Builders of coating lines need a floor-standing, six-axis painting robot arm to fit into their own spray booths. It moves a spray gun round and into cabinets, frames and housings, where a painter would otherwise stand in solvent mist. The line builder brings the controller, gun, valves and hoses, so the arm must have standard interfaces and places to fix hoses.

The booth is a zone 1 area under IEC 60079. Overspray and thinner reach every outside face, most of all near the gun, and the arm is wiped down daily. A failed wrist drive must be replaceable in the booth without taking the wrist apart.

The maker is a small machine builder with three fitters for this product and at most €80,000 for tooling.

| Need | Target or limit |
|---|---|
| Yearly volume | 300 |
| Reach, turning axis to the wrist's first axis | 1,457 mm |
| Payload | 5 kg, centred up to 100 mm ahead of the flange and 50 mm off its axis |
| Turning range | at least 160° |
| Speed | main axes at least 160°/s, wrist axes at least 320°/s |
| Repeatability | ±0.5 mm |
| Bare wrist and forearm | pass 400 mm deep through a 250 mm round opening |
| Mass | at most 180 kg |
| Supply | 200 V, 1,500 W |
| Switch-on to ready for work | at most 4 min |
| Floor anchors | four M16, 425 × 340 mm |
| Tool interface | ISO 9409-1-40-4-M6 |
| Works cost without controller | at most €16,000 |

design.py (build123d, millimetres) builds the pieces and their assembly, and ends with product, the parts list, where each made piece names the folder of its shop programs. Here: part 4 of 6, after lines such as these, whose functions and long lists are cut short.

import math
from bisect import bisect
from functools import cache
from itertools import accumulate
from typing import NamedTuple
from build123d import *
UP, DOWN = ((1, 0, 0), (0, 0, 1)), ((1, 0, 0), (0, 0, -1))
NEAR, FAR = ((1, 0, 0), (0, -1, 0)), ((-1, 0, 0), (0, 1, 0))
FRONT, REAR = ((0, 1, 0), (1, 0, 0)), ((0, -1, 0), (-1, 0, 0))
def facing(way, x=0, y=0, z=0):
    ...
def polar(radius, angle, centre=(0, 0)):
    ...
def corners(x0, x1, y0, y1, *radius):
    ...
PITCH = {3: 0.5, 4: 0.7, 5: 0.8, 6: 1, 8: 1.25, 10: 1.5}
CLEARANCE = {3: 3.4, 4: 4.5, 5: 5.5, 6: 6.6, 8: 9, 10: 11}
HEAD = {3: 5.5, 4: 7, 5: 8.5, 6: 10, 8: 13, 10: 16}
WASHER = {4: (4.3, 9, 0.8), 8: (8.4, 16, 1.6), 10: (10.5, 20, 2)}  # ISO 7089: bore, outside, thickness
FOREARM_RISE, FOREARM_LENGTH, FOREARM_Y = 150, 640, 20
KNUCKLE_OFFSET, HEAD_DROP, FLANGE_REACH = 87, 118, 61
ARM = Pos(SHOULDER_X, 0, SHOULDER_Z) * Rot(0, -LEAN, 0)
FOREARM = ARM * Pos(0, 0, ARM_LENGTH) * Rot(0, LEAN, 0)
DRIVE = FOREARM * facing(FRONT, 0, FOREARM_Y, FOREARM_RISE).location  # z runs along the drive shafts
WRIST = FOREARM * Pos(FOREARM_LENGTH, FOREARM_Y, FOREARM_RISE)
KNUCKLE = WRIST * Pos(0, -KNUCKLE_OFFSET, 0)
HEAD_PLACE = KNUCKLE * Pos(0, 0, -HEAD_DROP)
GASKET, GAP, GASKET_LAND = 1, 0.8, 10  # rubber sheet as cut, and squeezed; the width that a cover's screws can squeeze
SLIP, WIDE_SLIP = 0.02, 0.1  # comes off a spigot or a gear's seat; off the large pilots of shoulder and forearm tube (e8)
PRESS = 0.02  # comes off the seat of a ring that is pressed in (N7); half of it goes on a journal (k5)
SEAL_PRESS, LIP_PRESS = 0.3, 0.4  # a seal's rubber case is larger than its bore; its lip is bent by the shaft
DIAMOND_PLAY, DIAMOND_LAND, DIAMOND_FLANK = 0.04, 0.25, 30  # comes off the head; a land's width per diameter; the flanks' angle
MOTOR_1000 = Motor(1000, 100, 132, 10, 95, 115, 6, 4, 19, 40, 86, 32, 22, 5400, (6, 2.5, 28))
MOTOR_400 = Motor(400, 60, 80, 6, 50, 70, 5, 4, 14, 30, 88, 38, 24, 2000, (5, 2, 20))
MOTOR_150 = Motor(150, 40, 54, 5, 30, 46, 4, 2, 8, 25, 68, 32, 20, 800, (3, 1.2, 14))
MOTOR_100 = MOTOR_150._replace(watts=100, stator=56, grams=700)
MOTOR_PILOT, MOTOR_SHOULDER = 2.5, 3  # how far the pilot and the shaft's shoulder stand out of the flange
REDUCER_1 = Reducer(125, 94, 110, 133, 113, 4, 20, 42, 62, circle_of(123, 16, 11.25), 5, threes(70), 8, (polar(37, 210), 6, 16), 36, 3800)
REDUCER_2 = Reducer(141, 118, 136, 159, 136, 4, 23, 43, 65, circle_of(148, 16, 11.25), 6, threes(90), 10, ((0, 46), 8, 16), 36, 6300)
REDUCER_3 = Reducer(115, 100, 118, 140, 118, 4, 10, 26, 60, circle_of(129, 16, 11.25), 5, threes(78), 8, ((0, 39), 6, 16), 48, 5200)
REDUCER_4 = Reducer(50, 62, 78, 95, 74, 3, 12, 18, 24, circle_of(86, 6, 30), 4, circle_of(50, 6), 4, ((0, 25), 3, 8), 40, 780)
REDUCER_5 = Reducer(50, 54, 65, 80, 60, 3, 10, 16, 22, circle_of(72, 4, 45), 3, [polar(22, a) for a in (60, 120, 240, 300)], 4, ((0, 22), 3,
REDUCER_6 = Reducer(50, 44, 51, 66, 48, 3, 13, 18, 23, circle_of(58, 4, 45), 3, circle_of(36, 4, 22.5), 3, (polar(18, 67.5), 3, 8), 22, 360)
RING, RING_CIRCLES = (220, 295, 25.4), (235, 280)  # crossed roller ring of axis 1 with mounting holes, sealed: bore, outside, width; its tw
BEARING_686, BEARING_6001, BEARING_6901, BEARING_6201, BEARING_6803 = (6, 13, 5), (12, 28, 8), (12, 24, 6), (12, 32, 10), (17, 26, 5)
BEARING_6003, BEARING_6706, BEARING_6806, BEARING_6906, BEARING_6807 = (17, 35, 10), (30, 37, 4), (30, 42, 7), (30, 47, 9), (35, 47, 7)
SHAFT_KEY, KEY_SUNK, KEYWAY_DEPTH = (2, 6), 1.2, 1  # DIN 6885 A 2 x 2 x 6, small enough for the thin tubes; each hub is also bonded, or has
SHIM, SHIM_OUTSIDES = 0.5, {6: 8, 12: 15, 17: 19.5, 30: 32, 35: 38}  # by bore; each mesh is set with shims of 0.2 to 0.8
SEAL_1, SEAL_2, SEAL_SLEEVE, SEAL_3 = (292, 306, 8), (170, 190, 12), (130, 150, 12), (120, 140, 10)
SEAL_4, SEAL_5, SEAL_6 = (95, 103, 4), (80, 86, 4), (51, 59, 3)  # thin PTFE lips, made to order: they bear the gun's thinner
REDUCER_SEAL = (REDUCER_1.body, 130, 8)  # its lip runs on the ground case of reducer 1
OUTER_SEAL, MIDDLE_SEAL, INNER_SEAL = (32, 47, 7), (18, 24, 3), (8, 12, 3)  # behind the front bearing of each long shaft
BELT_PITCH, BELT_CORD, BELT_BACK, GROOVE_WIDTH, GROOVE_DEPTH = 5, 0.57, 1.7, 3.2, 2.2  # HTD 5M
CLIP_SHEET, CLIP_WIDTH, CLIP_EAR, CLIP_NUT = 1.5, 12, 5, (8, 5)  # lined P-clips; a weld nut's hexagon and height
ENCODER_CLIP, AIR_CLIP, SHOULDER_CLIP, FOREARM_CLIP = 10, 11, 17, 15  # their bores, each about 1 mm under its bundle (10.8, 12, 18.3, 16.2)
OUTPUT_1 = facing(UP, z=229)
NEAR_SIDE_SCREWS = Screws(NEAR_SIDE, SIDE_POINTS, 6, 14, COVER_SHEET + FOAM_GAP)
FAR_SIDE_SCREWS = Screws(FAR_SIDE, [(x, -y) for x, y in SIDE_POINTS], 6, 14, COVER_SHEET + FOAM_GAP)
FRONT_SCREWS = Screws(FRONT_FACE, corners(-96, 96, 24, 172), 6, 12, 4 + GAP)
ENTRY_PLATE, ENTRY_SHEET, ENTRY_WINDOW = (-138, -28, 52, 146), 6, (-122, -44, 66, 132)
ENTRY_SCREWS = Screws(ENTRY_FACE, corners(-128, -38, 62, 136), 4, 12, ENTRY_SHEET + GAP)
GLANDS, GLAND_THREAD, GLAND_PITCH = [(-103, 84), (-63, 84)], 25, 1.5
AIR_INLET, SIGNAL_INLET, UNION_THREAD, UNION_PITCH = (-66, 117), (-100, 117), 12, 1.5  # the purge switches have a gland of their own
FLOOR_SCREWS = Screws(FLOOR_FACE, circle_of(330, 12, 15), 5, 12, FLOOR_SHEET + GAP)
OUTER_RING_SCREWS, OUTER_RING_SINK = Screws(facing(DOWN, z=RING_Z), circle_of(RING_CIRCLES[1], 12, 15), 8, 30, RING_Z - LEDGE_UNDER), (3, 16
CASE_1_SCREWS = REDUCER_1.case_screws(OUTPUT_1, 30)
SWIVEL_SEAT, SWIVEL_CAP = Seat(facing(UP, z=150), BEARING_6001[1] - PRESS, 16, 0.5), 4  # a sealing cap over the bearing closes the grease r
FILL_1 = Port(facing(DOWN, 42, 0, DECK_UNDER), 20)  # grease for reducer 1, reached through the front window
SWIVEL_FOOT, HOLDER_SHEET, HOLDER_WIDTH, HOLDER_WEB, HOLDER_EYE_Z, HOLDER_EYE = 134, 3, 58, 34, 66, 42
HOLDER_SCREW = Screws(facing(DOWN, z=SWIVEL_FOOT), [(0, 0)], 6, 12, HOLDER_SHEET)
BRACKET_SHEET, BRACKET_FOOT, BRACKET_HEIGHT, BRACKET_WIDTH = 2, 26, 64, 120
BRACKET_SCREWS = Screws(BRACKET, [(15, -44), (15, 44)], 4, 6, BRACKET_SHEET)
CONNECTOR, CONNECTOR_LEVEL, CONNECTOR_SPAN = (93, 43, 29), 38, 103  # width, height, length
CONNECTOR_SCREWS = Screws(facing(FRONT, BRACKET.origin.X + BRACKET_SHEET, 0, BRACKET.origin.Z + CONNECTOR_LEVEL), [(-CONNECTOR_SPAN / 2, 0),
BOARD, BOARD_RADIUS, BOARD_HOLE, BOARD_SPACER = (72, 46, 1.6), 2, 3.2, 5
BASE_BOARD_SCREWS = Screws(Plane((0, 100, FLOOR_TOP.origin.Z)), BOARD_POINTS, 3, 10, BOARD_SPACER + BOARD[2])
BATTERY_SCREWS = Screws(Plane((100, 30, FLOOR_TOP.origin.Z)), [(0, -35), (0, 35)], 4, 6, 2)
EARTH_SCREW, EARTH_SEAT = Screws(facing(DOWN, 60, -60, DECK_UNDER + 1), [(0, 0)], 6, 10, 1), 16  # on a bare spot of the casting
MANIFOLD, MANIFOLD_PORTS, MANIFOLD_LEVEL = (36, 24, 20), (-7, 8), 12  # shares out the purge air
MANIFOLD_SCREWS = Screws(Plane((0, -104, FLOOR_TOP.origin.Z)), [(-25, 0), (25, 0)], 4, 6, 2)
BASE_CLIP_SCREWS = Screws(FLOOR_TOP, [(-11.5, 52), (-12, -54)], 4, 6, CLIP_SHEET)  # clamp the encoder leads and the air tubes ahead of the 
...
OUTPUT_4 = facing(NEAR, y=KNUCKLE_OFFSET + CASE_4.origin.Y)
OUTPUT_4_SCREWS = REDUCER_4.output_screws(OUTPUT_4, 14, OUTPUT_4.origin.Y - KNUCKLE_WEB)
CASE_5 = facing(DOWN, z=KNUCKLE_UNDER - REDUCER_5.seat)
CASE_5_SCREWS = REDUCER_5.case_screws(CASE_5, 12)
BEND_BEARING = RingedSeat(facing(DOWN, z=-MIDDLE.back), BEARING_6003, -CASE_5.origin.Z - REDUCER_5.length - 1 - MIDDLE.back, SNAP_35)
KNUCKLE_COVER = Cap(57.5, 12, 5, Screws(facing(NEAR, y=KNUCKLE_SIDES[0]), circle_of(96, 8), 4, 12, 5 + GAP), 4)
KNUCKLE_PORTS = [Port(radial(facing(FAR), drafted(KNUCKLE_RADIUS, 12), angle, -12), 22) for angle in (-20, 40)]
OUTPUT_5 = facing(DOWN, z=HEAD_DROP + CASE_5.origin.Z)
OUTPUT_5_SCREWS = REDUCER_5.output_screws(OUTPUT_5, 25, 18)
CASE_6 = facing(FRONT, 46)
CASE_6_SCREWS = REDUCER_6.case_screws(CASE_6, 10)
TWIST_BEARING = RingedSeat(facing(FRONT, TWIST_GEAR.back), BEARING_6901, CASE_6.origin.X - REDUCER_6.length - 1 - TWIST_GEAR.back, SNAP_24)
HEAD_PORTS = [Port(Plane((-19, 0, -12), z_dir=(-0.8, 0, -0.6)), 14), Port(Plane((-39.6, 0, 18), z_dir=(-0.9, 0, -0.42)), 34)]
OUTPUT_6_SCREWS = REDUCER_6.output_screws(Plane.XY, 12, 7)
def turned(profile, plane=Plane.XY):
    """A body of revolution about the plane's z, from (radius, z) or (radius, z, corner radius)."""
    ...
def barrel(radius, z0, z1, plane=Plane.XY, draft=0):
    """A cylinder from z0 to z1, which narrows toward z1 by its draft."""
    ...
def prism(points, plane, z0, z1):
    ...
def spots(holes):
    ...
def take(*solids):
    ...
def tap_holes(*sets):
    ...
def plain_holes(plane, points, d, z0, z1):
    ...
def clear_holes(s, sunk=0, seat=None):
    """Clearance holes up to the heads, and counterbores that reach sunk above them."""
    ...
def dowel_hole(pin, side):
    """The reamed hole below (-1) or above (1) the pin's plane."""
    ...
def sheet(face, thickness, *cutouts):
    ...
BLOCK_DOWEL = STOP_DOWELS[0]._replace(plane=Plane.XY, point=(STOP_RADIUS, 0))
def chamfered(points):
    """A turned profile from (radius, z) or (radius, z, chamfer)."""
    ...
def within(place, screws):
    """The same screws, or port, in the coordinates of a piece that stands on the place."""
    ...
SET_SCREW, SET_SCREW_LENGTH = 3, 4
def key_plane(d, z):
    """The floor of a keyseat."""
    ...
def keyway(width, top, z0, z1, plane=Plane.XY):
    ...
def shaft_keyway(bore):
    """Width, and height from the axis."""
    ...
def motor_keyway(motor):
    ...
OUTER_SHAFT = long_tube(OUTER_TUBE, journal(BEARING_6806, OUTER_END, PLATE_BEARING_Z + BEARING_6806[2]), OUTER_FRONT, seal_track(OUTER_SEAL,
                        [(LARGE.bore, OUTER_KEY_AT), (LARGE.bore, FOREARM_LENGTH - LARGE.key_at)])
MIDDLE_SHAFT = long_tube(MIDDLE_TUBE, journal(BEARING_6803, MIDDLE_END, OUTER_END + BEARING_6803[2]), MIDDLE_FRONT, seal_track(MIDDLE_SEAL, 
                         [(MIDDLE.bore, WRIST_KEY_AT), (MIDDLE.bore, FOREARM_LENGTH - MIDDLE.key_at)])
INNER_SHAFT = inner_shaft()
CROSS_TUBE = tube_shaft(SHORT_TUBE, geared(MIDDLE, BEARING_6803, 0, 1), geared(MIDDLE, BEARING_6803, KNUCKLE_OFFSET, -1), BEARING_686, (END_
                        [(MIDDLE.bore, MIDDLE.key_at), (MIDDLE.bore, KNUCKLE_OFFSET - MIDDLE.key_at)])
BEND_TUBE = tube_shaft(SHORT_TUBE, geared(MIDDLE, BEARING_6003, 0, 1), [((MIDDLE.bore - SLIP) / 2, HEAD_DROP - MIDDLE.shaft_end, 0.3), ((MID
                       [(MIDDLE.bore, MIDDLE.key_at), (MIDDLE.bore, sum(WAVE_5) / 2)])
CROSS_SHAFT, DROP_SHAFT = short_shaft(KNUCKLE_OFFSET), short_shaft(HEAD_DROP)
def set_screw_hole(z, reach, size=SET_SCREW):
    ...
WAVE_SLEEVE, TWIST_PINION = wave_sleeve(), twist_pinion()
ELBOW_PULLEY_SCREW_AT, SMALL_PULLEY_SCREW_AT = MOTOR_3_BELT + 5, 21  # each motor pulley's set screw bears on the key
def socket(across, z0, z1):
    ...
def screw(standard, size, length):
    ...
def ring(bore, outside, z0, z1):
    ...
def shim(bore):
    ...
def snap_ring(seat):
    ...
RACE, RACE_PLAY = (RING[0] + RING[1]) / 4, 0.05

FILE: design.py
def make_swivel_cap():
    r = (BEARING_6001[1] + SEAL_PRESS) / 2
    return turned([(0, SWIVEL_CAP), (r, SWIVEL_CAP), (r, 0), (r - 2, 0), (r - 2, SWIVEL_CAP - 1.5), (0, SWIVEL_CAP - 1.5)])


def reducer_ridge(unit, play):
    r = unit.output / 2 + play
    return [(r, 1 - unit.seat - play), (r + 2, 1 - unit.seat - play), (r + 2, play - 1 - unit.front), (r, play - 1 - unit.front)]


def reducer_case(unit):
    r = unit.output / 2 + RACE_PLAY
    with BuildPart() as case:
        add(turned(chamfered([(r, -unit.proud), (unit.body / 2, -unit.proud, 0.5), (unit.body / 2, -unit.front), ((unit.flange - SLIP) / 2, -unit.front, 0.5), ((unit.flange - SLIP) / 2, -unit.seat, 0.3), ((unit.pilot - SLIP) / 2, -unit.seat),
                              ((unit.pilot - SLIP) / 2, -unit.length, 0.5), (r, -unit.length), *reducer_ridge(unit, RACE_PLAY)])))
        clear_holes(unit.case_screws(Plane.XY, 0))
    return case.part


def reducer_output(unit, screws):
    r, neck, wave = unit.output / 2, unit.wave / 2 - 1.5, unit.wave / 2 + RACE_PLAY
    with BuildPart() as output:
        add(turned(chamfered([(r, -unit.length), *reducer_ridge(unit, 0), (r, -unit.proud), (r - SLIP / 2, -unit.proud + 0.5), (r - SLIP / 2, 0, 0.4), (neck, 0), (neck, RACE_PLAY - 3), (wave, RACE_PLAY - 3),
                              (wave, 3 - unit.length - RACE_PLAY), (neck, 3 - unit.length - RACE_PLAY), (neck, -unit.length)])))
        tap_holes(screws.on(Plane.XY))
        dowel_hole(unit.pin(Plane.XY), -1)
    return output.part


def reducer_input(unit, z0, z1, bore=0):
    neck, wave = unit.wave / 2 - 2, unit.wave / 2
    return turned([(bore / 2, z0), (neck - SLIP / 2, z0), (neck - SLIP / 2, 3 - unit.length), (wave, 3 - unit.length), (wave, -3), (neck, -3), (neck, z1), (bore / 2, z1)])


def wave_generator(unit, wave, bore):
    """Keyed and bonded on its shaft."""
    with BuildPart() as generator:
        add(reducer_input(unit, wave[0] - wave[1], 0, bore))
        take(keyway(*shaft_keyway(bore), -unit.length, 0))
    return generator.part


def keyed_input(unit, z0, z1, motor):
    """The input gear, bored and keywayed for the motor whose flange lies on that plane."""
    with BuildPart() as gear:
        add(reducer_input(unit, z0, z1))
        take(barrel(MOTOR_1000.shaft / 2, 0, MOTOR_1000.reach + 1, motor))
        take(keyway(*motor_keyway(MOTOR_1000), 0, MOTOR_1000.reach, motor))
    return gear.part


def make_reducer_1_input():
    return keyed_input(REDUCER_1, 1 - REDUCER_1.length, 22, Plane(OUTPUT_1.location.inverse() * MOTOR_1.location))


def make_reducer_2_input():
    return keyed_input(REDUCER_2, -REDUCER_2.length - 5, -1, Plane(CASE_2.location.inverse() * MOTOR_2.location))


INPUT_3_TAPS = within(CASE_3, PULLEY_3_SCREWS)


def make_reducer_3_input():
    with BuildPart() as hollow:
        add(reducer_input(REDUCER_3, INPUT_3_END - OUTPUT_3_Y, -1, INPUT_3_BORE))
        tap_holes(INPUT_3_TAPS)
    return hollow.part


def motor_section(motor, z0, z1):
    """The square frame, relieved at its corners for the screws."""
    half, relief = motor.square / 2, motor.circle / 2 - HEAD[motor.screw] / 2 - 0.7
    cut = relief * math.sqrt(2) - half
    return prism([(half, -cut), (half, cut), (cut, half), (-cut, half), (-half, cut), (-half, -cut), (-cut, -half), (cut, -half)], Plane.XY, z0, z1)


def outlet(motor, encoder):
    """The middle of a lead's socket on the motor's side."""
    rise = 4 + motor.square / 80
    return Vector(motor.square / 2 + rise, (rise + 0.3) * (1 if encoder else -1), -motor.stator - (motor.brake + motor.encoder / 2 if encoder else motor.brake / 2))


def outlet_block(motor, encoder):
    at = outlet(motor, encoder)
    rise = at.X - motor.square / 2
    return prism(corners(motor.square * 0.3, at.X + rise - 1, at.Y - rise + 0.3, at.Y + rise - 0.3, 1), Plane.XY, at.Z - 7, at.Z + 7)


def rotor_sizes(motor):
    return motor.shaft / 2 + 1, motor.square * 0.27, -motor.flange - 5, 8 - motor.stator


@cache
def motor_stator(motor):
    half, (journal, core, z1, z0) = motor.square / 2, rotor_sizes(motor)
    with BuildPart() as stator:
        add(prism(corners(-half, half, -half, half), Plane.XY, -motor.flange, 0))
        add(barrel(motor.across / 2, -motor.flange, 0), mode=Mode.INTERSECT)
        add(motor_section(motor, -motor.stator, -motor.flange))
        add(turned(chamfered([(0, 0), ((motor.pilot - SLIP) / 2, 0), ((motor.pilot - SLIP) / 2, MOTOR_PILOT, 0.4), (0, MOTOR_PILOT)])))
        take(barrel(journal + RACE_PLAY, -motor.stator, MOTOR_PILOT), barrel(core + 0.5, z0 - RACE_PLAY, z1 + RACE_PLAY))
        clear_holes(motor.screws(Plane.XY.reverse(), 0))
    return stator.part

@cache
def motor_rotor(motor):
    r, (journal, core, z1, z0) = (motor.shaft - SLIP) / 2, rotor_sizes(motor)
    tail = -motor.stator - motor.brake - 8
    with BuildPart() as rotor:
        add(turned(chamfered([(0, tail), (journal, tail), (journal, z0), (core, z0), (core, z1), (journal, z1), (journal, MOTOR_SHOULDER), (r, MOTOR_SHOULDER), (r, motor.reach, 0.5), (0, motor.reach)])))
        wide, high, long = motor.key
        add(prism(corners(0, motor.shaft / 2 + high, (SLIP - wide) / 2, (wide - SLIP) / 2), Plane.XY, motor.reach - 3 - long, motor.reach - 3))
    return rotor.part


@cache
def motor_brake(motor):
    with BuildPart() as brake:
        add(motor_section(motor, -motor.stator - motor.brake, -motor.stator))
        add(outlet_block(motor, False))
        take(barrel(rotor_sizes(motor)[0] + 0.3, -motor.stator - motor.brake, -motor.stator))
    return brake.part


@cache
def motor_encoder(motor):
    top, r = -motor.stator - motor.brake, min(motor.square * 0.44, 40)
    with BuildPart() as encoder:
        add(turned([(0, top - motor.encoder), (r, top - motor.encoder, 3), (r, top), (0, top)]))
        add(outlet_block(motor, True))
        take(barrel(rotor_sizes(motor)[0] + 0.3, top - 9, top))
    return encoder.part


def belt(large, small, centres, width, *idlers):
    """Lies on the tips of two pulleys, the second at x = centres, and under the idler, if it has one. Its teeth are left out"""

    def loop(back):
        wheels = [((0, 0), large.radius + back), ((centres, 0), small.radius + back), *((idler.point, back - BELT_BACK - BEARING_6201[1] / 2) for idler in idlers)]
        normals = [math.degrees(math.atan2(b[1] - a[1], b[0] - a[0]) - math.asin((rb - ra) / math.dist(a, b))) - 90 for (a, ra), (b, rb) in zip(wheels, wheels[1:] + wheels[:1])]
        arcs = []
        for (centre, r), start, end in zip(wheels, normals[-1:] + normals, normals):
            wrap = (end - start) % math.copysign(360, r)
            arcs.append([polar(r, start + wrap * share, centre) for share in (0, 0.5, 1)])
        return Face(Wire([edge for arc, following in zip(arcs, arcs[1:] + arcs[:1]) for edge in (Edge.make_three_point_arc(*arc), Edge.make_line(arc[2], following[0]))]))

    return sheet(loop(BELT_BACK), width, loop(0))


def make_coupling():
    d, z0, z1 = COUPLING
    middle = (z0 + z1) / 2
    with BuildPart() as coupling:
        add(turned([(MOTOR_100.shaft / 2, z0), (d / 2, z0), (d / 2, z0 + 8), (d / 2 - 1.5, z0 + 9), (d / 2 - 1.5, z1 - 9), (d / 2, z1 - 8), (d / 2, z1), (SMALL.bore / 2, z1), (SMALL.bore / 2, middle), (MOTOR_100.shaft / 2, middle)]))
        for (bore, wide, high, z), end in zip(COUPLING_KEYS, (z0, z1)):
            take(keyway(wide, bore / 2 + high + 0.2, middle, end))
            set_screw_hole(z, d)
    return coupling.part


def fitting(thread, thread_length, hexagon, high, bore):
    with BuildPart() as part:
        add(turned([(0, -thread_length), (thread / 2, -thread_length), (thread / 2, 0), (hexagon * 0.45, 0), (hexagon * 0.45, high, 2), (0, high)]))
        add([socket(hexagon, 0, 5), socket(hexagon - 1, high * 0.4, high * 0.75)])
        take(barrel(bore / 2, -thread_length, high))
    return part.part


GLAND_LENGTH, GLAND_HIGH, GLAND_NUT, UNION_LENGTH, UNION_HIGH, SUPPLY_CABLE, SIGNAL_CABLE, AIR_TUBE, AIR_BRANCH = 11, 26, 4, 13, 22, 17, 5, 8, 4


def make_gland():
    return fitting(GLAND_THREAD, GLAND_LENGTH, 30, GLAND_HIGH, SUPPLY_CABLE)


def make_gland_nut():
    return nut(GLAND_THREAD, 30, GLAND_NUT)


def make_signal_gland():
    return fitting(UNION_THREAD, UNION_LENGTH, 15, UNION_HIGH, SIGNAL_CABLE)


def make_air_union():
    return fitting(UNION_THREAD, UNION_LENGTH, 17, UNION_HIGH, AIR_TUBE)


def make_air_coupling():
    return fitting(UNION_THREAD, UNION_LENGTH, 17, UNION_HIGH, AIR_TUBE).fuse(barrel(AIR_TUBE / 2, 0, UNION_HIGH / 2))


def eared_box(size, screws):
    wide, long, high = size
    with BuildPart() as box:
        add(prism(corners(-wide / 2, wide / 2, -long / 2, long / 2, 3), Plane.XY, 0, high))
        xs, ys = zip(*screws.points)
        add(prism(corners(min(xs) - 6, max(xs) + 6, min(ys) - 6, max(ys) + 6, 3), Plane.XY, 0, screws.grip))
        clear_holes(screws.on(Plane.XY))
    return box.part


def make_air_manifold():
    """The air comes in from above, and leaves toward axis 1."""
    gallery = facing(FAR, z=MANIFOLD_LEVEL)
    with BuildPart() as manifold:
        add(eared_box(MANIFOLD, MANIFOLD_SCREWS))
        take(barrel(AIR_TUBE / 2, MANIFOLD_LEVEL, MANIFOLD[2]), barrel(3, MANIFOLD_PORTS[0] - 2, MANIFOLD_PORTS[1] + 2, facing(FRONT, z=MANIFOLD_LEVEL)))
        for x, d in zip(MANIFOLD_PORTS, (AIR_TUBE, AIR_BRANCH)):
            plain_holes(gallery, [(-x, 0)], d, 0, MANIFOLD[1])
    return manifold.part


def make_harness_socket():
    with BuildPart() as housing:
        add(eared_box(CONNECTOR, CONNECTOR_SCREWS))
        take(prism(PLUG_NOSE, Plane.XY, 0, 14))
    return housing.part


PLUG_NOSE, PLUG_HOOD = [(-41, -16), (41, -16), (41, 10), (35, 16), (-41, 16)], 40  # keyed by its cut corner


def make_supply_plug():
    with BuildPart() as plug:
        add(prism(PLUG_NOSE, Plane.XY, -BRACKET_SHEET, 14))
        add(prism(corners(-CONNECTOR[0] / 2, CONNECTOR[0] / 2, -CONNECTOR[1] / 2, CONNECTOR[1] / 2, 4), Plane.XY, -BRACKET_SHEET - PLUG_HOOD, -BRACKET_SHEET))
    return plug.part


def motor_plug_nose():
    """Keyed by its cut corner."""
    wide, long, high = MOTOR_SOCKET
    x, y = wide / 2 - 2, long / 2 - 2
    return prism([(-x, -y), (x, -y), (x, y - 2), (x - 2, y), (-x, y)], Plane.XY, high - MOTOR_PLUG_NOSE, high)


def make_motor_socket():
    side = MOTOR_SOCKET[1] / 2
    with BuildPart() as housing:
        add(eared_box(MOTOR_SOCKET, MOTOR_SOCKET_SCREWS[0]))
        take(motor_plug_nose())
        take(prism(corners(-LATCH_WIDTH / 2 - 0.5, LATCH_WIDTH / 2 + 0.5, side - LATCH_BARB - 0.2, side), Plane.XY, LATCH_ENDS[0], LATCH_ENDS[1] + 0.05))
    return housing.part


def make_motor_plug():
    wide, long, high = MOTOR_SOCKET
    side, (tip, catch) = long / 2 + 0.1, LATCH_ENDS
    latch = [(side - 1, high + 4), (side + LATCH_THICK, high + 4), (side + LATCH_THICK, tip), (side, tip), (side - LATCH_BARB, catch), (side, catch), (side, high + 1), (side - 1, high + 1)]
    with BuildPart() as plug:
        add(motor_plug_nose())
        add(prism(corners(-wide / 2, wide / 2, -long / 2, long / 2, 2), Plane.XY, high, high + MOTOR_PLUG_HOOD))
        add(prism(latch, facing(FRONT), -LATCH_WIDTH / 2, LATCH_WIDTH / 2))
    return plug.part


def make_exhaust_unit():
    wide, long, deep = EXHAUST
    with BuildPart() as unit:
        add(prism(corners(-wide / 2, wide / 2, -long / 2, long / 2, 5), Plane.XY, -deep, 0))
        add(turned([(0, 0), (EXHAUST_PORT / 2, 0), (EXHAUST_PORT / 2, 22, 3), (0, 22)]))
        take(barrel(5, -deep, 23))
        tap_holes(EXHAUST_SCREWS.on(Plane.XY))
    return unit.part


def clip_middle(bore):
    """Of a clip's loop, from its screw."""
    return Vector(bore / 2 + CLIP_SHEET + CLIP_EAR, 0, bore / 2 + CLIP_SHEET)


def harness_clip(bore, screws):
    middle = clip_middle(bore)
    loop = facing(FAR, middle.X, 0, middle.Z)
    with BuildPart() as clip:
        add(prism(corners(-CLIP_EAR, middle.X, -CLIP_WIDTH / 2, CLIP_WIDTH / 2), Plane.XY, 0, CLIP_SHEET))
        add(barrel(bore / 2 + CLIP_SHEET - 0.1, -CLIP_WIDTH / 2, CLIP_WIDTH / 2, loop))
        take(barrel(bore / 2, -CLIP_WIDTH, CLIP_WIDTH, loop))
        plain_holes(Plane.XY, [(0, 0)], CLEARANCE[screws.size], 0, CLIP_SHEET)
    return clip.part


def make_beam_clip():
    """Its own nut takes a screw from outside the arm."""
    return harness_clip(SHOULDER_CLIP, BEAM_CLIP_SCREW).fuse(Pos(0, 0, CLIP_SHEET) * nut(BEAM_CLIP_SCREW.size, *CLIP_NUT))


def make_holder_grommet():
    """Pushed up into the holder's eye until its barb springs out."""
    r, t = HOLDER_EYE / 2, HOLDER_SHEET
    return turned([(r - 2, -1.5, 1), (r + 2.5, -1.5), (r + 2.5, 0), (r - 0.05, 0), (r - 0.05, t + 0.1), (r + 0.4, t + 0.1), (r - 0.6, t + 4), (r - 2, t + 4, 1)])


def nut(size, across, high, collar=0):
    """The collar holds a locking nut's nylon insert."""
    r, corner = across / 2, across / math.sqrt(3) + 0.1
    bevel = (corner - r) * math.tan(math.radians(30))
    with BuildPart() as part:
        add(socket(across, 0, high))
        add(turned([(0, 0), (r, 0), (corner, bevel), (corner, high - bevel), (r, high), (0, high)]), mode=Mode.INTERSECT)
        if collar:
            add(turned(chamfered([(0, high), (r - 0.2, high), (r - 0.2, high + collar, 0.5), (0, high + collar)])))
        take(barrel(size / 2, 0, high + collar))
    return part.part


def make_stop_pad():
    """Its cells stand along z, and aren't drawn"""
    return prism(corners(0, PAD[0], 0, BUTTRESS_Y[1] - BUTTRESS_Y[0]), Plane.XY, 0, PAD[1])


SPACER_THREAD = SLIDE_SCREWS[1]._replace(plane=Plane.XY.offset(SLIDE_SPACER[1]), points=[(0, 0)])


def make_slide_spacer():
    across, long, stud = SLIDE_SPACER
    with BuildPart() as spacer:
        add([socket(across, 0, long), barrel(SPACER_THREAD.size / 2, -stud, 0)])
        tap_holes(SPACER_THREAD)
    return spacer.part


def make_lance_coupler():
    """The lance ends on z = 0."""
    d, long = COUPLER
    r, rear = (LANCE[1] - PRESS) / 2, COUPLER_GRIP - long
    return turned(chamfered([(LANCE[0] / 2, 0), (r, 0), (r, COUPLER_GRIP, 0.3), (d / 2, COUPLER_GRIP, 1), (d / 2, rear, 1), (AIR_TUBE / 2, rear), (AIR_TUBE / 2, rear + COUPLER_GRIP), (LANCE[0] / 2, rear + COUPLER_GRIP)]))


def make_board_spacer():
    return ring(3.2, 6, 0, BOARD_SPACER)


def make_earth_terminal():
    return ring(EARTH_SCREW.size + 0.4, 2 * EARTH_SCREW.size, 0, EARTH_SCREW.grip)


def make_steady_bush():
    bore, outside, long = STEADY_BUSH
    return ring(bore, outside, 0, long).cut(keyway(BUSH_SLIT, outside, -1, long + 1))


# ---------------------------------------------------------------- places

WORLD = Location()
FLIP = Rot(180, 0, 0)


def on(plane, frame=WORLD, lift=0):
    return frame * plane.offset(lift).location


def over(screws, frame=WORLD, lift=0, gap=GAP):
    """Where a cover stands on its gasket."""
    return on(screws.plane, frame, lift + gap)


def under(screws, frame=WORLD, lift=0):
    """Where a gasket lies, squeezed alike from both sides."""
    return on(screws.plane, frame, lift + (GAP - GASKET) / 2)


def pinned(pin, frame=WORLD):
    return on(pin.plane, frame) * Pos(*pin.point, -pin.length / 2)


def clocked(pin, frame=WORLD):
    """A diamond pin's lands stand across the line to the middle of its face."""
    return pinned(pin, frame) * Rot(0, 0, math.degrees(math.atan2(pin.point[1], pin.point[0])))


def meshed(gear):
    """Turns a gear by half a pitch, so that a tooth meets its mate's gap."""
    return Rot(0, 0, 180 / gear.teeth)


def behind(place, gear, by=0):
    """Looks back from a gear, and stands on its shim, or so much further."""
    return place * FLIP * Pos(0, 0, gear.back + by)


def clipped(screws, frame=WORLD, turn=0, which=0):
    """Where a clip stands under its screw's head."""
    return frame * spots(screws)[which] * Pos(0, 0, screws.grip - CLIP_SHEET) * Rot(0, 0, turn)


def wrist_belt(motor, z):
    """Where a belt lies, with its x toward the motor."""
    return DRIVE * Pos(0, 0, z - (PULLEY_MOTOR.width + WRIST_BELT_WIDTH) / 2) * Rot(0, 0, math.degrees(math.atan2(motor.origin.Y, motor.origin.X)))


def set_screw(frame, bore, high, z):
    """Its tip bears on a key that stands so high."""
    return on(facing(FRONT, bore / 2 + high + SET_SCREW_LENGTH, 0, z), frame)


MOTORS = [on(MOTOR_1), on(MOTOR_2), on(MOTOR_3, ARM), on(MOTOR_4, DRIVE), on(MOTOR_5, DRIVE), on(MOTOR_6, DRIVE)]
MOTOR_SIZES = [MOTOR_1000, MOTOR_1000, MOTOR_400, MOTOR_150, MOTOR_150, MOTOR_100]
REDUCERS = [on(OUTPUT_1), on(CASE_2), on(CASE_3, ARM), on(CASE_4, WRIST), on(CASE_5, KNUCKLE), on(CASE_6, HEAD_PLACE)]
REDUCER_SIZES = [REDUCER_1, REDUCER_2, REDUCER_3, REDUCER_4, REDUCER_5, REDUCER_6]
OUTPUTS = [on(OUTPUT_1), on(OUTPUT_2, ARM), on(OUTPUT_3, FOREARM), on(OUTPUT_4, KNUCKLE), on(OUTPUT_5, HEAD_PLACE), on(CASE_6, HEAD_PLACE)]
OUTPUT_SCREWS = [OUTPUT_1_SCREWS, OUTPUT_2_SCREWS, OUTPUT_3_SCREWS, OUTPUT_4_SCREWS, OUTPUT_5_SCREWS, OUTPUT_6_SCREWS]
DOWELS = [clocked(unit.pin(Plane.XY), place) for unit, place in zip(REDUCER_SIZES, OUTPUTS)]
DOWEL_COPIES = ["Reducer dowel-1", "Shoulder dowel-1", "Reducer dowel-2", "Wrist dowel-1", "Wrist dowel-2", "Wrist dowel-3"]

ACROSS, DROP, TWIST = on(facing(NEAR), WRIST), on(facing(DOWN), KNUCKLE), on(facing(FRONT), HEAD_PLACE) * meshed(SMALL)
FOREARM_END, ACROSS_END, DROP_END = (Pos(0, 0, span) for span in (FOREARM_LENGTH, KNUCKLE_OFFSET, HEAD_DROP))
LARGE_GEAR, SLEEVE_PLACE, PINION_PLACE = DRIVE * FOREARM_END, ACROSS * meshed(LARGE) * FLIP, TWIST * FLIP
MIDDLE_GEARS = [DRIVE * FOREARM_END, ACROSS * meshed(MIDDLE) * FLIP, ACROSS * meshed(MIDDLE) * ACROSS_END, DROP * FLIP]
SMALL_GEARS = [DRIVE * FOREARM_END, ACROSS * meshed(SMALL) * FLIP, ACROSS * meshed(SMALL) * ACROSS_END, DROP * FLIP, DROP * DROP_END]
# name: design, place, body, and the hub on each of its keys
SHAFTS = {
    "Outer shaft": (OUTER_SHAFT, DRIVE, "outer shaft", ["Outer pulley-1", "Large mitre gear-1"]),
    "Middle shaft": (MIDDLE_SHAFT, DRIVE, "middle shaft", ["Wrist pulley-1", "Middle mitre gear-1"]),
    "Inner shaft": (INNER_SHAFT, DRIVE, "rotor 6", ["Coupling-1", "Small mitre gear-1"]),
    "Wave sleeve": (WAVE_SLEEVE, SLEEVE_PLACE, "input 4", ["Reducer 4 input-1"]),
    "Cross tube": (CROSS_TUBE, ACROSS * meshed(MIDDLE), "cross tube", ["Middle mitre gear-2", "Middle mitre gear-3"]),
    "Cross shaft": (CROSS_SHAFT, ACROSS * meshed(SMALL), "cross shaft", ["Small mitre gear-2", "Small mitre gear-3"]),
    "Bend tube": (BEND_TUBE, DROP, "input 5", ["Middle mitre gear-4", "Reducer 5 input-1"]),
    "Drop shaft": (DROP_SHAFT, DROP, "drop shaft", ["Small mitre gear-4", "Small mitre gear-5"]),
    "Twist pinion": (TWIST_PINION, PINION_PLACE, "input 6", ["Reducer 6 input-1"]),
}
KEYS = {hub: on(key_plane(*key), place) for design, place, _, hubs in SHAFTS.values() for key, hub in zip(design.keys, hubs)}
# name: bore, and each copy's place and body
SHIMS = {
    "Large shim": (LARGE.bore, [(behind(LARGE_GEAR, LARGE, -SHIM), "outer shaft"), (DRIVE * Pos(0, 0, PLATE_BEARING_Z - SHIM), "outer shaft"), (REDUCERS[3], "input 4")]),
    "Middle shim": (MIDDLE.bore, [*zip([behind(place, MIDDLE, -SHIM) for place in MIDDLE_GEARS], ("middle shaft", "cross tube", "cross tube", "input 5")), (DRIVE * Pos(0, 0, OUTER_END - SHIM), "middle shaft"), (REDUCERS[4], "input 5")]),
    "Small shim": (SMALL.bore, [*zip([behind(place, SMALL, -SHIM) for place in SMALL_GEARS], ("rotor 6", "cross shaft", "cross shaft", "drop shaft", "drop shaft"))]),
    "Sleeve shim": (SLEEVE_GEAR.bore, [(behind(SLEEVE_PLACE, SLEEVE_GEAR, -SHIM), "input 4")]),
    "Twist shim": (TWIST_GEAR.bore, [(behind(PINION_PLACE, TWIST_GEAR, -SHIM), "input 6")]),
}
PAST_WAVES = [place * Pos(0, 0, SHIM) for place in REDUCERS[3:]]
# name: size, and for each copy its place, the shaft in it and the body round it
BEARINGS = {
    "Large": (BEARING_6906, [(behind(LARGE_GEAR, LARGE), "Outer shaft", "forearm")]),
    "Plate": (BEARING_6806, [(DRIVE * Pos(0, 0, PLATE_BEARING_Z), "Outer shaft", "forearm")]),
    "Sleeve": (BEARING_6807, [(on(SLEEVE_BEARING.plane, WRIST), "Wave sleeve", "forearm")]),
    "Knuckle": (BEARING_6706, [(PAST_WAVES[0], "Wave sleeve", "knuckle")]),
    "Bend": (BEARING_6003, [(on(BEND_BEARING.plane, KNUCKLE), "Bend tube", "knuckle")]),
    "Twist": (BEARING_6901, [(on(TWIST_BEARING.plane, HEAD_PLACE), "Twist pinion", "head")]),
    "Middle": (BEARING_6803, [(DRIVE * Pos(0, 0, OUTER_END), "Middle shaft", "outer shaft"), (behind(MIDDLE_GEARS[0], MIDDLE), "Middle shaft", "outer shaft"),
                              *((behind(place, MIDDLE), "Cross tube", "input 4") for place in MIDDLE_GEARS[1:3]), (PAST_WAVES[1], "Bend tube", "head")]),
    "Small": (BEARING_686, [(DRIVE * Pos(0, 0, MIDDLE_END), "Inner shaft", "middle shaft"), (behind(SMALL_GEARS[0], SMALL), "Inner shaft", "middle shaft"),
                            *((behind(place, SMALL), "Cross shaft", "cross tube") for place in SMALL_GEARS[1:3]), *((behind(place, SMALL), "Drop shaft", "input 5") for place in SMALL_GEARS[3:]),
                            (PAST_WAVES[2], "Twist pinion", "flange")]),
}
SNAP_RINGS = {"Large": (PINION_BEARING, WRIST, "Wrist housing"), "Sleeve": (SLEEVE_BEARING, WRIST, "Wrist housing"), "Bend": (BEND_BEARING, KNUCKLE, "Knuckle"), "Twist": (TWIST_BEARING, HEAD_PLACE, "Head")}
SET_SCREWS = [set_screw(MOTORS[2], MOTOR_400.shaft, MOTOR_400.key[1], ELBOW_PULLEY_SCREW_AT), *(set_screw(place, MOTOR_150.shaft, MOTOR_150.key[1], SMALL_PULLEY_SCREW_AT) for place in MOTORS[3:5]),
              *(set_screw(DRIVE, bore, high, z) for bore, _, high, z in COUPLING_KEYS),
              *(set_screw(DRIVE, gear.bore, SHAFT_KEY[0] - KEY_SUNK, z) for gear, z in ((LARGE, OUTER_KEY_AT), (MIDDLE, WRIST_KEY_AT)))]
CRUSH_PLACES = [on(end, place) for end, place in zip(STOP_ENDS, STOP_PLACES)]
BOARDS = [on(BASE_BOARD_SCREWS.plane), on(ARM_BOARD_SCREWS.plane, DRIVE)]
ENTRY_TOP, LID_TOP = over(ENTRY_SCREWS, lift=ENTRY_SHEET), over(LID_SCREWS, lift=LID_SHEET)
IDLER = on(ELBOW_IDLER.plane, ARM) * Pos(*ELBOW_IDLER.point)
IDLER_BEARINGS = [IDLER * Pos(0, 0, z) for z in ELBOW_IDLER.heights]
SLIDES = [on(SLIDE_FACES[0], DRIVE), on(SLIDE_FACES[1], DRIVE, SLIDE_THICK) * Rot(0, 180, 0)]
MOTOR_SOCKETS = [on(screws.plane, DRIVE) for screws in MOTOR_SOCKET_SCREWS]
BASE_CLIPS = [clipped(BASE_CLIP_SCREWS, which=k) for k in (0, 1)]
SHOULDER_CLIPS, BEAM_CLIP = [clipped(SHOULDER_CLIP_SCREW, turn=-60), clipped(HUB_CLIP_SCREW, ARM)], on(BEAM_CLIP_FACE, ARM)
FOREARM_CLIPS = [clipped(FOREARM_CLIP_SCREW, DRIVE, -25), clipped(ELBOW_CLIP_SCREW, ARM, 164)]
TERMINALS = [spots(EARTH_SCREW)[0], *(ARM * spots(screws)[0] for screws in BONDING_SCREWS)]
LOCKNUTS = [ENTRY_TOP * Pos(*AIR_INLET, -ENTRY_SHEET) * FLIP, *(LID_TOP * Pos(*point, -LID_SHEET) * FLIP for point in LID_UNIONS), ENTRY_TOP * Pos(*SIGNAL_INLET, -ENTRY_SHEET) * FLIP]

# Every screw, set screw and plug goes in with anaerobic locker, which also seals the holes that go through a wall.
CAP_HEAD, BUTTON_HEAD, HEADLESS = "ISO4762", "ISO7380", "ISO4026"
# name: standard, body, frame, sets
SCREWS = {
    "Floor screw": (BUTTON_HEAD, "base", WORLD, [FLOOR_SCREWS]),
    "Side cover screw": (CAP_HEAD, "base", WORLD, [NEAR_SIDE_SCREWS, FAR_SIDE_SCREWS]),
    "Front cover screw": (CAP_HEAD, "base", WORLD, [FRONT_SCREWS]),
    "Entry screw": (CAP_HEAD, "base", WORLD, [ENTRY_SCREWS]),
    "Bracket screw": (BUTTON_HEAD, "base", WORLD, [BRACKET_SCREWS, BATTERY_SCREWS, MANIFOLD_SCREWS, BASE_CLIP_SCREWS]),
    "Earth screw": (BUTTON_HEAD, "base", WORLD, [EARTH_SCREW]),
    "Socket screw": (CAP_HEAD, "base", WORLD, [CONNECTOR_SCREWS]),
    "Base board screw": (CAP_HEAD, "base", WORLD, [BASE_BOARD_SCREWS]),
    "Exhaust screw": (BUTTON_HEAD, "base", WORLD, [EXHAUST_SCREWS]),
    "Holder screw": (CAP_HEAD, "holder", WORLD, [HOLDER_SCREW]),
    "Outer ring screw": (CAP_HEAD, "base", WORLD, [OUTER_RING_SCREWS]),
    "Case 1 screw": (CAP_HEAD, "base", WORLD, [CASE_1_SCREWS]),
    "Base plug": (HEADLESS, "base", WORLD, [FILL_1.plug]),
    "Inner ring screw": (CAP_HEAD, "turret", WORLD, [INNER_RING_SCREWS]),
    "Stop screw": (CAP_HEAD, "turret", WORLD, [STOP_SCREWS]),
    "Crush screw": (CAP_HEAD, "turret", WORLD, [CRUSH_SCREWS[0].on(Plane(place)) for place in CRUSH_PLACES]),
    "Output 1 screw": (CAP_HEAD, "turret", WORLD, [OUTPUT_1_SCREWS]),
    "Large motor screw": (CAP_HEAD, "turret", WORLD, [MOTOR_1_SCREWS, MOTOR_2_SCREWS]),
    "Lid screw": (CAP_HEAD, "turret", WORLD, [LID_SCREWS]),
    "Test plug": (BUTTON_HEAD, "turret", WORLD, [TEST_PLUG]),
    "Eye plug": (HEADLESS, "turret", WORLD, [EYE_PLUGS]),
    "Case 2 screw": (CAP_HEAD, "turret", WORLD, [CASE_2_SCREWS]),
    "Cup screw": (CAP_HEAD, "turret", WORLD, [CUP_SCREWS]),
    "Cup plug": (HEADLESS, "turret", WORLD, [FILL_2.plug]),

    "Shoulder screw": (CAP_HEAD, "turret", WORLD, [SLEEVE_SCREWS._replace(points=[p for p in SLEEVE_SCREWS.points if p not in SHOULDER_CLIP_SCREW.points]), NEAR_COVER.screws, FAR_COVER.screws, SHOULDER_CLIP_SCREW]),
    "Output 2 screw": (CAP_HEAD, "lower arm", ARM, [OUTPUT_2_SCREWS]),
    "Hub plug": (HEADLESS, "lower arm", ARM, [VENT_2.plug]),
    "Hub clip screw": (CAP_HEAD, "lower arm", ARM, [HUB_CLIP_SCREW]),
    "Beam clip screw": (BUTTON_HEAD, "lower arm", ARM, [BEAM_CLIP_SCREW]),
    "Elbow clip screw": (CAP_HEAD, "lower arm", ARM, [ELBOW_CLIP_SCREW]),
    "Bonding screw": (BUTTON_HEAD, "lower arm", ARM, BONDING_SCREWS),
    "Case 3 screw": (CAP_HEAD, "lower arm", ARM, [CASE_3_SCREWS]),
    "Elbow motor screw": (CAP_HEAD, "lower arm", ARM, [MOTOR_3_SCREWS]),
    "Motor cap screw": (CAP_HEAD, "lower arm", ARM, [MOTOR_CAP.screws]),
    "Elbow cap screw": (CAP_HEAD, "lower arm", ARM, [ELBOW_SCREWS]),
    "Elbow idler screw": (CAP_HEAD, "lower arm", ARM, [ELBOW_IDLER.screws]),
    "Pulley screw": (CAP_HEAD, "input 3", ARM, [PULLEY_3_SCREWS]),
    "Output 3 screw": (CAP_HEAD, "forearm", FOREARM, [OUTPUT_3_SCREWS]),
    "Forearm cap screw": (CAP_HEAD, "forearm", FOREARM, [EAR_CAP.screws, REAR_SCREWS]),
    "Blanking screw": (BUTTON_HEAD, "forearm", FOREARM, [MOUNT_SCREWS]),
    "Tube screw": (CAP_HEAD, "forearm", FOREARM, [TUBE_SCREWS]),
    "Plate screw": (CAP_HEAD, "forearm", FOREARM, [PLATE_SCREWS]),
    "Slide screw": (CAP_HEAD, "forearm", DRIVE, SLIDE_SCREWS),
    "Clip screw": (CAP_HEAD, "forearm", DRIVE, [FOREARM_CLIP_SCREW]),
    "Motor socket screw": (CAP_HEAD, "forearm", DRIVE, MOTOR_SOCKET_SCREWS),
    "Bridge screw": (CAP_HEAD, "forearm", DRIVE, [BRIDGE_SCREWS]),
    "Small motor screw": (CAP_HEAD, "forearm", DRIVE, [MOTOR_4_SCREWS, MOTOR_5_SCREWS, MOTOR_6_SCREWS]),
    "Arm board screw": (CAP_HEAD, "forearm", DRIVE, [ARM_BOARD_SCREWS]),
    "Wrist screw": (CAP_HEAD, "forearm", WRIST, [WRIST_SCREWS]),
    "Case 4 screw": (CAP_HEAD, "forearm", WRIST, [CASE_4_SCREWS]),
    "Wrist plug": (HEADLESS, "forearm", WRIST, [port.plug for port in WRIST_PORTS + DRAIN_PORTS + HOSE_PORTS]),
    "Output 4 screw": (CAP_HEAD, "knuckle", KNUCKLE, [OUTPUT_4_SCREWS]),
    "Case 5 screw": (CAP_HEAD, "knuckle", KNUCKLE, [CASE_5_SCREWS]),
    "Knuckle cover screw": (CAP_HEAD, "knuckle", KNUCKLE, [KNUCKLE_COVER.screws]),
    "Knuckle plug": (HEADLESS, "knuckle", KNUCKLE, [port.plug for port in KNUCKLE_PORTS]),
    "Output 5 screw": (CAP_HEAD, "head", HEAD_PLACE, [OUTPUT_5_SCREWS]),
    "Case 6 screw": (CAP_HEAD, "head", HEAD_PLACE, [CASE_6_SCREWS]),
    "Head plug": (HEADLESS, "head", HEAD_PLACE, [port.plug for port in HEAD_PORTS]),
    "Flange screw": (CAP_HEAD, "flange", OUTPUTS[5], [OUTPUT_6_SCREWS]),
}


def fasteners(name):
    standard, _, frame, sets = SCREWS[name]
    return [(frame * spot * Pos(0, 0, s.under_head), screw(standard, s.size, s.length)) for s in sets for spot in spots(s)]


def washers(name):
    _, _, frame, sets = SCREWS[name]
    bore, outside, thick = WASHER[sets[0].size]
    return [(frame * spot * Pos(0, 0, s.grip), ring(bore, outside, 0, thick)) for s in sets for spot in spots(s)]


def races(name, race):
    size, listed = BEARINGS[name]
    return [(place, race(size)) for place, _, _ in listed]


def shims(name):
    bore, listed = SHIMS[name]
    return [(place, shim(bore)) for place, _ in listed]


def snapped_in(name):
    seat, frame, _ = SNAP_RINGS[name]
    return on(seat.groove.plane, frame) * snap_ring(seat)


WASHED = {name: name.replace("screw", "washer") for name, (_, _, _, sets) in SCREWS.items() if sets[0].washers}


# ---------------------------------------------------------------- the product's tables

WHITE, DARK = "white paint", "dark grey paint"
# material, finish: pieces. The A356 castings come heat-treated to T6 and impregnated, and the bevel gears lapped in pairs; no step says so
MADE = {
    ("cast iron", WHITE): ["Base"],
    ("aluminium A356", WHITE): ["Front cover", "Turret", "Near shoulder cover", "Far shoulder cover", "Lower arm", "Elbow cap", "Motor cap", "Motor housing", "Ear cap", "Rear cap", "Forearm tube",
                                "Wrist housing", "Knuckle", "Knuckle cover", "Head"],
    ("aluminium A356", DARK): ["Belt case"],
    ("mild steel S235", WHITE): ["Near side cover", "Far side cover", "Floor plate"],
    ("mild steel S235", DARK): ["Entry plate", "Turret lid"],
    ("mild steel S235", "blackened steel"): ["Stop block"],
    ("steel DC01", "zinc steel"): ["Cable holder", "Connector bracket"],
    ("aluminium 6061-T6", "aluminium"): ["Drive plate", "Motor slide", "Motor bridge", "Guard tube", "Elbow tube", "Shoulder cup", "Seal sleeve", "Elbow pulley", "Elbow motor pulley", "Wrist pulley",
                                         "Wrist motor pulley", "Outer pulley"],
    ("aluminium 6063-T6", "aluminium"): ["Crush cup", "Purge lance"],
    ("steel C45", "steel"): ["Outer shaft", "Middle shaft", "Inner shaft", "Cross tube", "Cross shaft", "Bend tube", "Drop shaft"],
    ("steel C45", "blackened steel"): ["Tool flange", "Swivel pin", "Elbow idler post"],
    ("steel C45", "chrome"): ["Seal track"],
    ("case-hardening steel 16MnCr5", "steel"): ["Small mitre gear", "Middle mitre gear", "Large mitre gear", "Wave sleeve", "Twist pinion"],
    ("rubber FKM", "black rubber"): ["Front gasket", "Entry gasket", "Exhaust gasket", "Floor gasket", "Lid gasket", "Shoulder gasket", "Elbow gasket", "Motor cap gasket", "Ear gasket", "Rear gasket", "Knuckle gasket"],
    ("PA12", "white plastic"): ["Port liner"],
    ("foam", "black rubber"): ["Side gasket"],  # closed-cell polyethylene, which bears the solvents
    ("FR4", "green plastic"): ["Encoder board"],
}
MOTOR_NAMES = ["Large motor", "Large motor", "Elbow motor", "Bend motor", "Bend motor", "Twist motor"]
AXES = ["turn", "shoulder", "elbow", "first bend", "second bend", "twist"]
LINKS = ["base", "turret", "lower arm", "forearm", "knuckle", "head", "flange"]


def xyz(place):
    return [round(v, 3) for v in place.position]


def way(place, sign=1):
    return [round(sign * v, 6) for v in Plane(place).z_dir]


def copies(name, *numbers):
    return [f"{name}-{n}" for n in numbers]


def one(*names):
    return [f"{name}-1" for name in names]


def motor_part(axis, *parts):
    name = MOTOR_NAMES[axis - 1]
    return [f"{name} {part}-{MOTOR_NAMES[:axis].count(name)}" for part in parts]


def motor_frame(axis):
    return motor_part(axis, "stator", "brake", "encoder")


def reducer_part(axis, *parts):
    return one(*(f"Reducer {axis} {part}" for part in parts))


def rings(bearing, side, *numbers):
    return copies(f"{bearing} bearing {side} ring", *numbers)


def key_copy(hub):
    return f"Key-{list(KEYS).index(hub) + 1}"


def screw_copies(name):
    """The copies' names, set by set."""
    ends = [0, *accumulate(len(s.points) for s in SCREWS[name][3])]
    return [copies(name, *range(first + 1, last + 1)) for first, last in zip(ends, ends[1:])]


def washer_copies(name, screws):
    return [copy.replace(name, WASHED[name]) for copy in screws] if name in WASHED else []


def made_pieces():
    return {name: {"folder": name.lower().replace(" ", "_"), "material": material, "finish": finish} for (material, finish), names in MADE.items() for name in names}


def tapped(screws):
    return [{"male": False, "d": screws.size, "pitch": PITCH[screws.size], "from": xyz(spot), "to": xyz(spot * Pos(0, 0, -screws.tap_depth))} for spot in spots(screws)]


def unit(bought, material, finish, grams, **more):
    return {"bought": bought, "material": material, "finish": finish, "grams": round(grams, 1), **more}


def threaded(d, pitch, length):
    return [{"male": True, "d": d, "pitch": pitch, "from": [0, 0, 0], "to": [0, 0, -length]}]


def bought_pieces():
    pieces = {name: {"bought": f"{standard} M{sets[0].size}x{sets[0].length}"} for name, (standard, _, _, sets) in SCREWS.items()}
    pieces |= {washer: {"bought": f"ISO7089 M{SCREWS[name][3][0].size}"} for name, washer in WASHED.items()}
    pieces["Socket nut"], pieces["Union nut"] = {"bought": f"ISO10511 M{CONNECTOR_SCREWS.size}"}, {"bought": f"ISO4035 M{UNION_THREAD}x{UNION_PITCH}"}
    pieces["Set screw"] = {"bought": f"ISO4026 M{SET_SCREW}x{SET_SCREW_LENGTH}"}
    for name, (d, length) in {"Tube dowel": TUBE_DOWEL[2:], "Stop dowel": BLOCK_DOWEL[2:], "Bridge dowel": BRIDGE_DOWELS[0][2:]}.items():
        pieces[name] = {"bought": f"ISO2338 {d}x{length}"}
    for name, (d, length) in {"Reducer dowel": REDUCER_1.dowel[1:], "Shoulder dowel": REDUCER_2.dowel[1:], "Wrist dowel": REDUCER_4.dowel[1:], "Bridge pin": BRIDGE_DOWELS[1][2:]}.items():
        head = BRIDGE_PIN_HEAD if name == "Bridge pin" else d
        pieces[name] = unit(f"diamond locating pin, hardened, {d} m6 x {length}, head {head - DIAMOND_PLAY:g}", "steel", "steel", d * head * length / 200)
    for name, motor in zip(MOTOR_NAMES, MOTOR_SIZES):
        bought = f"AC servomotor 200 V {motor.watts} W, {motor.square} flange, with key, {'shaft seal, ' * (motor == MOTOR_1000)}24 V brake and absolute encoder"
        for part, share, finish in (("stator", 0.55, "black paint"), ("rotor", 0.25, "steel"), ("brake", 0.15, "black paint"), ("encoder", 0.05, "black plastic")):
            pieces[f"{name} {part}"] = unit(bought, "steel", finish, motor.grams * share)
    for axis, (reducer, screws) in enumerate(zip(REDUCER_SIZES, OUTPUT_SCREWS), 1):
        bought = f"{'cycloidal' if axis < 4 else 'strain wave'} reducer {reducer.flange} mm, ratio {reducer.ratio}, {'with' if axis > 1 else 'without'} output bearing"
        pieces[f"Reducer {axis} case"] = unit(bought, "steel", "steel", reducer.grams * 0.38)
        pieces[f"Reducer {axis} output"] = unit(bought, "steel", "steel", reducer.grams * 0.52, threads=tapped(screws.on(Plane.XY)))
        pieces[f"Reducer {axis} input"] = unit(bought, "steel", "steel", reducer.grams * 0.1)
    pieces["Reducer 3 input"]["threads"] = tapped(INPUT_3_TAPS)
    for side in ("inner", "outer"):
        for name, number in (("Swivel", 6001), ("Idler", 6201), ("Middle", 6803), ("Small", 686), ("Bend", 6003), ("Twist", 6901)):
            pieces[f"{name} bearing {side} ring"] = {"bought": f"BEARING {number}"}
        for name, number, grams in (("Large", 6906, 44), ("Plate", 6806, 24), ("Sleeve", 6807, 28), ("Knuckle", 6706, 8)):
            pieces[f"{name} bearing {side} ring"] = unit("ball bearing {}-2RS, {} x {} x {}".format(number, *BEARINGS[name][0]), "steel", "steel", grams / 2)
        pieces[f"Turret bearing {side} ring"] = unit("crossed roller bearing with mounting holes, sealed, {} x {} x {}".format(*RING), "steel", "steel", 2550)
    for name, (bore, _) in SHIMS.items():
        pieces[name] = unit(f"shim ring {bore} x {SHIM_OUTSIDES[bore]} x {SHIM}", "steel", "steel", (SHIM_OUTSIDES[bore] ** 2 - bore ** 2) * SHIM / 160)
    for name, (seat, _, _) in SNAP_RINGS.items():
        bore, outside, thick = seat.ring
        pieces[f"{name} snap ring"] = unit(f"flat snap ring for a {seat.bearing[1]} bore, {thick} thick", "spring steel", "blackened steel", (outside ** 2 - bore ** 2) * thick / 170, flexible=True)
    pieces["Turret bearing outer ring"]["threads"] = tapped(OUTER_RING_SCREWS)
    for name, size in {"Reducer seal": REDUCER_SEAL, "Far hub seal": SEAL_2, "Near hub seal": SEAL_SLEEVE, "Elbow seal": SEAL_3,
                       "Outer shaft seal": OUTER_SEAL, "Middle shaft seal": MIDDLE_SEAL, "Inner shaft seal": INNER_SEAL}.items():
        pieces[name] = unit("rotary shaft lip seal {} x {} x {}".format(*size), "rubber FKM", "black rubber", (size[1] ** 2 - size[0] ** 2) * size[2] / 800)
    for name, size in {"Knuckle seal": SEAL_4, "Head seal": SEAL_5, "Flange seal": SEAL_6}.items():
        pieces[name] = unit("PTFE rotary lip seal {} x {} x {}".format(*size), "PTFE", "black plastic", (size[1] ** 2 - size[0] ** 2) * size[2] / 800, flexible=True)
    for name, bore in {"Encoder clip": ENCODER_CLIP, "Air clip": AIR_CLIP, "Shoulder clip": SHOULDER_CLIP, "Forearm clip": FOREARM_CLIP}.items():
        pieces[name] = unit(f"lined P-clip {bore} x {CLIP_WIDTH}", "steel", "zinc steel", 2 + bore * 0.3)
    return pieces | {
        "Beam clip": unit(f"lined P-clip {SHOULDER_CLIP} x {CLIP_WIDTH} with M5 weld nut", "steel", "zinc steel", 8.5,
                          threads=[{"male": False, "d": BEAM_CLIP_SCREW.size, "pitch": PITCH[BEAM_CLIP_SCREW.size], "from": [0, 0, CLIP_SHEET], "to": [0, 0, CLIP_SHEET + CLIP_NUT[1]]}]),
        "Turret seal": unit("V-ring face seal, stretched 6 % to {} x {} x {}".format(*SEAL_1), "rubber FKM", "black rubber", 50),
        "Elbow belt": unit("toothed belt HTD 405-5M-12, antistatic", "rubber CR", "black rubber", 16),
        "Wrist belt": unit("toothed belt HTD 205-5M-9, antistatic", "rubber CR", "black rubber", 8),
        "Outer belt": unit("toothed belt HTD 210-5M-9, antistatic", "rubber CR", "black rubber", 8),
        "Coupling": unit("backlash-free jaw coupling, 8 to 6 with keyways, 3 N m, 0.8 end float", "aluminium", "aluminium", 16,
                         threads=[{"male": False, "d": SET_SCREW, "pitch": PITCH[SET_SCREW], "from": [COUPLING[0] / 2, 0, z], "to": [bore / 2 + high, 0, z]} for bore, _, high, z in COUPLING_KEYS]),
        "Key": unit("parallel key DIN 6885 A 2 x 2 x 6", "steel", "steel", 0.2),
        "Slide spacer": unit("hexagon spacer M4 x 15, male and female", "steel", "zinc steel", 6.3, threads=threaded(SPACER_THREAD.size, PITCH[SPACER_THREAD.size], SLIDE_SPACER[2]) + tapped(SPACER_THREAD)),
        "Lance coupler": unit("straight push-in coupler for 8 mm tube", "brass", "nickel", 14),
        "Stop pad": unit("energy absorber of pre-crushed aluminium honeycomb, 21 MPa, 20 x 46 x 15", "aluminium", "aluminium", 5),
        "Swivel cap": unit("sealing cap 28 x 4", "rubber NBR", "black rubber", 3),
        "Turret plug": unit("screw plug M12x1.5 with hexagon socket", "steel", "zinc steel", 8, threads=threaded(VENT_1.size, VENT_1.pitch, VENT_1.size)),
        "Earth terminal": unit("ring terminal M6 for 4 mm2", "copper", "tin", 0.8),
        "Steady bush": unit("slit guide ring of bronze-filled PTFE, 9.3 x 11.3 x 15", "PTFE", "brown plastic", 1.4, flexible=True),
        "Board spacer": unit("spacer 3.2 x 6 x 5", "PA6", "white plastic", 0.1),
        "Cover spacer": unit("spacer 6.4 x 12 x 2", "steel", "zinc steel", 1.3),
        "Holder grommet": unit("snap bushing for a 42 hole", "PA6", "black plastic", 3),
        "Gland nut": unit("gland locknut M25x1.5", "brass", "nickel", 10, threads=[{"male": False, "d": GLAND_THREAD, "pitch": GLAND_PITCH, "from": [0, 0, 0], "to": [0, 0, GLAND_NUT]}]),
        "Air manifold": unit("push-in air manifold, 8 mm in, 8 and 4 mm out", "aluminium", "aluminium", 45),
        "Cable gland": unit("Ex cable gland M25 with O-ring and strain relief", "brass", "nickel", 90, threads=threaded(GLAND_THREAD, GLAND_PITCH, GLAND_LENGTH)),
        "Signal gland": unit("Ex cable gland M12 with O-ring and strain relief", "brass", "nickel", 20, threads=threaded(UNION_THREAD, UNION_PITCH, UNION_LENGTH)),
        "Air union": unit("bulkhead push-in union M12 with O-ring, for 8 mm tube", "brass", "nickel", 28, threads=threaded(UNION_THREAD, UNION_PITCH, UNION_LENGTH)),
        "Air coupling": unit("self-sealing air coupling M12 with O-ring", "brass", "nickel", 32, threads=threaded(UNION_THREAD, UNION_PITCH, UNION_LENGTH)),
        "Exhaust unit": unit("purge exhaust unit with a valve that the purge pressure opens, and Ex ia flow and pressure switches", "aluminium", "aluminium", 480, threads=tapped(EXHAUST_SCREWS.on(Plane.XY))),
        "Battery": unit("encoder backup battery pack 3.6 V 8 Ah, primary, with fuse and limiting resistor", "ABS", "black plastic", 70),
        "Harness socket": unit("panel socket, 72 poles and earth, 250 V 10 A, with cable clamp", "PC", "grey plastic", 160),
        "Supply plug": unit("latching plug, 72 poles and earth, 250 V 10 A, with cable clamps", "PC", "grey plastic", 230),
        "Motor socket": unit("panel socket, 6 poles, 250 V 5 A, with cable clamp", "PC", "grey plastic", 4),
        "Motor plug": unit("latching plug, 6 poles, 250 V 5 A, with cable clamp", "PC", "grey plastic", 5),
    }


def bodies():
    groups = {
        "base": [],
        "holder": one("Swivel pin", "Cable holder", "Holder grommet") + rings("Swivel", "inner", 1),
        "turret": one("Turret", "Guard tube", "Lid gasket", "Turret lid", "Shoulder clip", "Shoulder cup", "Seal sleeve", "Near shoulder cover", "Far shoulder cover", "Reducer dowel") + rings("Turret", "inner", 1)
        + copies("Stop block", 1, 2) + copies("Stop pad", 1, 2) + copies("Air coupling", 1, 2, 3) + copies("Union nut", 2, 3, 4) + copies("Shoulder gasket", 1, 2)
        + one("Turret seal", "Reducer seal", "Turret plug") + copies("Stop dowel", 1, 2) + copies("Crush cup", 1, 2) + motor_frame(1) + motor_frame(2) + reducer_part(1, "output") + reducer_part(2, "case"),
        "rotor 1": motor_part(1, "rotor") + reducer_part(1, "input"),
        "rotor 2": motor_part(2, "rotor") + reducer_part(2, "input"),
        "lower arm": one("Lower arm", "Far hub seal", "Near hub seal", "Elbow seal", "Belt case", "Elbow cap", "Motor cap gasket", "Motor cap", "Shoulder dowel", "Elbow belt") + copies("Elbow gasket", 1, 2)
        + copies("Shoulder clip", 2) + copies("Forearm clip", 2) + copies("Port liner", 1, 2) + copies("Earth terminal", 2, 3)
        + one("Beam clip", "Elbow idler post") + rings("Idler", "inner", 1, 2) + motor_frame(3) + reducer_part(2, "output") + reducer_part(3, "case"),
        "idler 3": rings("Idler", "outer", 1, 2),
        "rotor 3": motor_part(3, "rotor") + one("Elbow motor pulley", "Set screw"),
        "input 3": reducer_part(3, "input") + one("Elbow pulley"),
        "forearm": one("Motor housing", "Elbow tube", "Ear gasket", "Ear cap", "Rear gasket", "Rear cap", "Forearm tube", "Drive plate", "Motor bridge", "Wrist housing", "Wrist belt", "Outer belt") + copies("Tube dowel", 1, 2)
        + copies("Reducer dowel", 2) + copies("Encoder board", 2) + copies("Board spacer", 5, 6, 7, 8) + one("Bridge dowel", "Bridge pin") + motor_frame(4) + motor_frame(5) + motor_frame(6)
        + one("Seal track", "Forearm clip", "Purge lance", "Lance coupler", "Outer shaft seal", "Large snap ring", "Sleeve snap ring")
        + copies("Motor slide", 1, 2) + copies("Slide spacer", 1, 2, 3) + copies("Motor socket", 1, 2) + copies("Motor plug", 1, 2)
        + reducer_part(3, "output") + reducer_part(4, "case"),
        "rotor 4": motor_part(4, "rotor") + one("Wrist motor pulley") + copies("Set screw", 2),
        "rotor 5": motor_part(5, "rotor") + copies("Wrist motor pulley", 2) + copies("Set screw", 3),
        "rotor 6": motor_part(6, "rotor") + copies("Set screw", 4, 5) + one("Steady bush"),
        "outer shaft": one("Middle shaft seal") + copies("Set screw", 6),
        "middle shaft": one("Inner shaft seal") + copies("Set screw", 7),
        "knuckle": one("Knuckle", "Knuckle seal", "Knuckle gasket", "Knuckle cover", "Wrist dowel", "Bend snap ring") + reducer_part(4, "output") + reducer_part(5, "case"),
        "head": one("Head", "Head seal", "Twist snap ring") + copies("Wrist dowel", 2) + reducer_part(5, "output") + reducer_part(6, "case"),
        "flange": one("Tool flange", "Flange seal") + copies("Wrist dowel", 3) + reducer_part(6, "output"),
    }
    for name, (_, _, body, hubs) in SHAFTS.items():
        groups[body] = one(name) + hubs + [key_copy(hub) for hub in hubs] + groups.get(body, [])
    for name, (_, listed) in BEARINGS.items():
        for n, (_, inside, body) in enumerate(listed, 1):
            groups[SHAFTS[inside][2]] += rings(name, "inner", n)
            groups[body] += rings(name, "outer", n)
    for name, (_, listed) in SHIMS.items():
        for n, (_, body) in enumerate(listed, 1):
            groups[body] += copies(name, n)
    for name, (_, body, _, _) in SCREWS.items():
        groups[body] += [copy for names in screw_copies(name) for copy in names + washer_copies(name, names)]
    groups["base"].insert(0, "Base-1")
    return groups
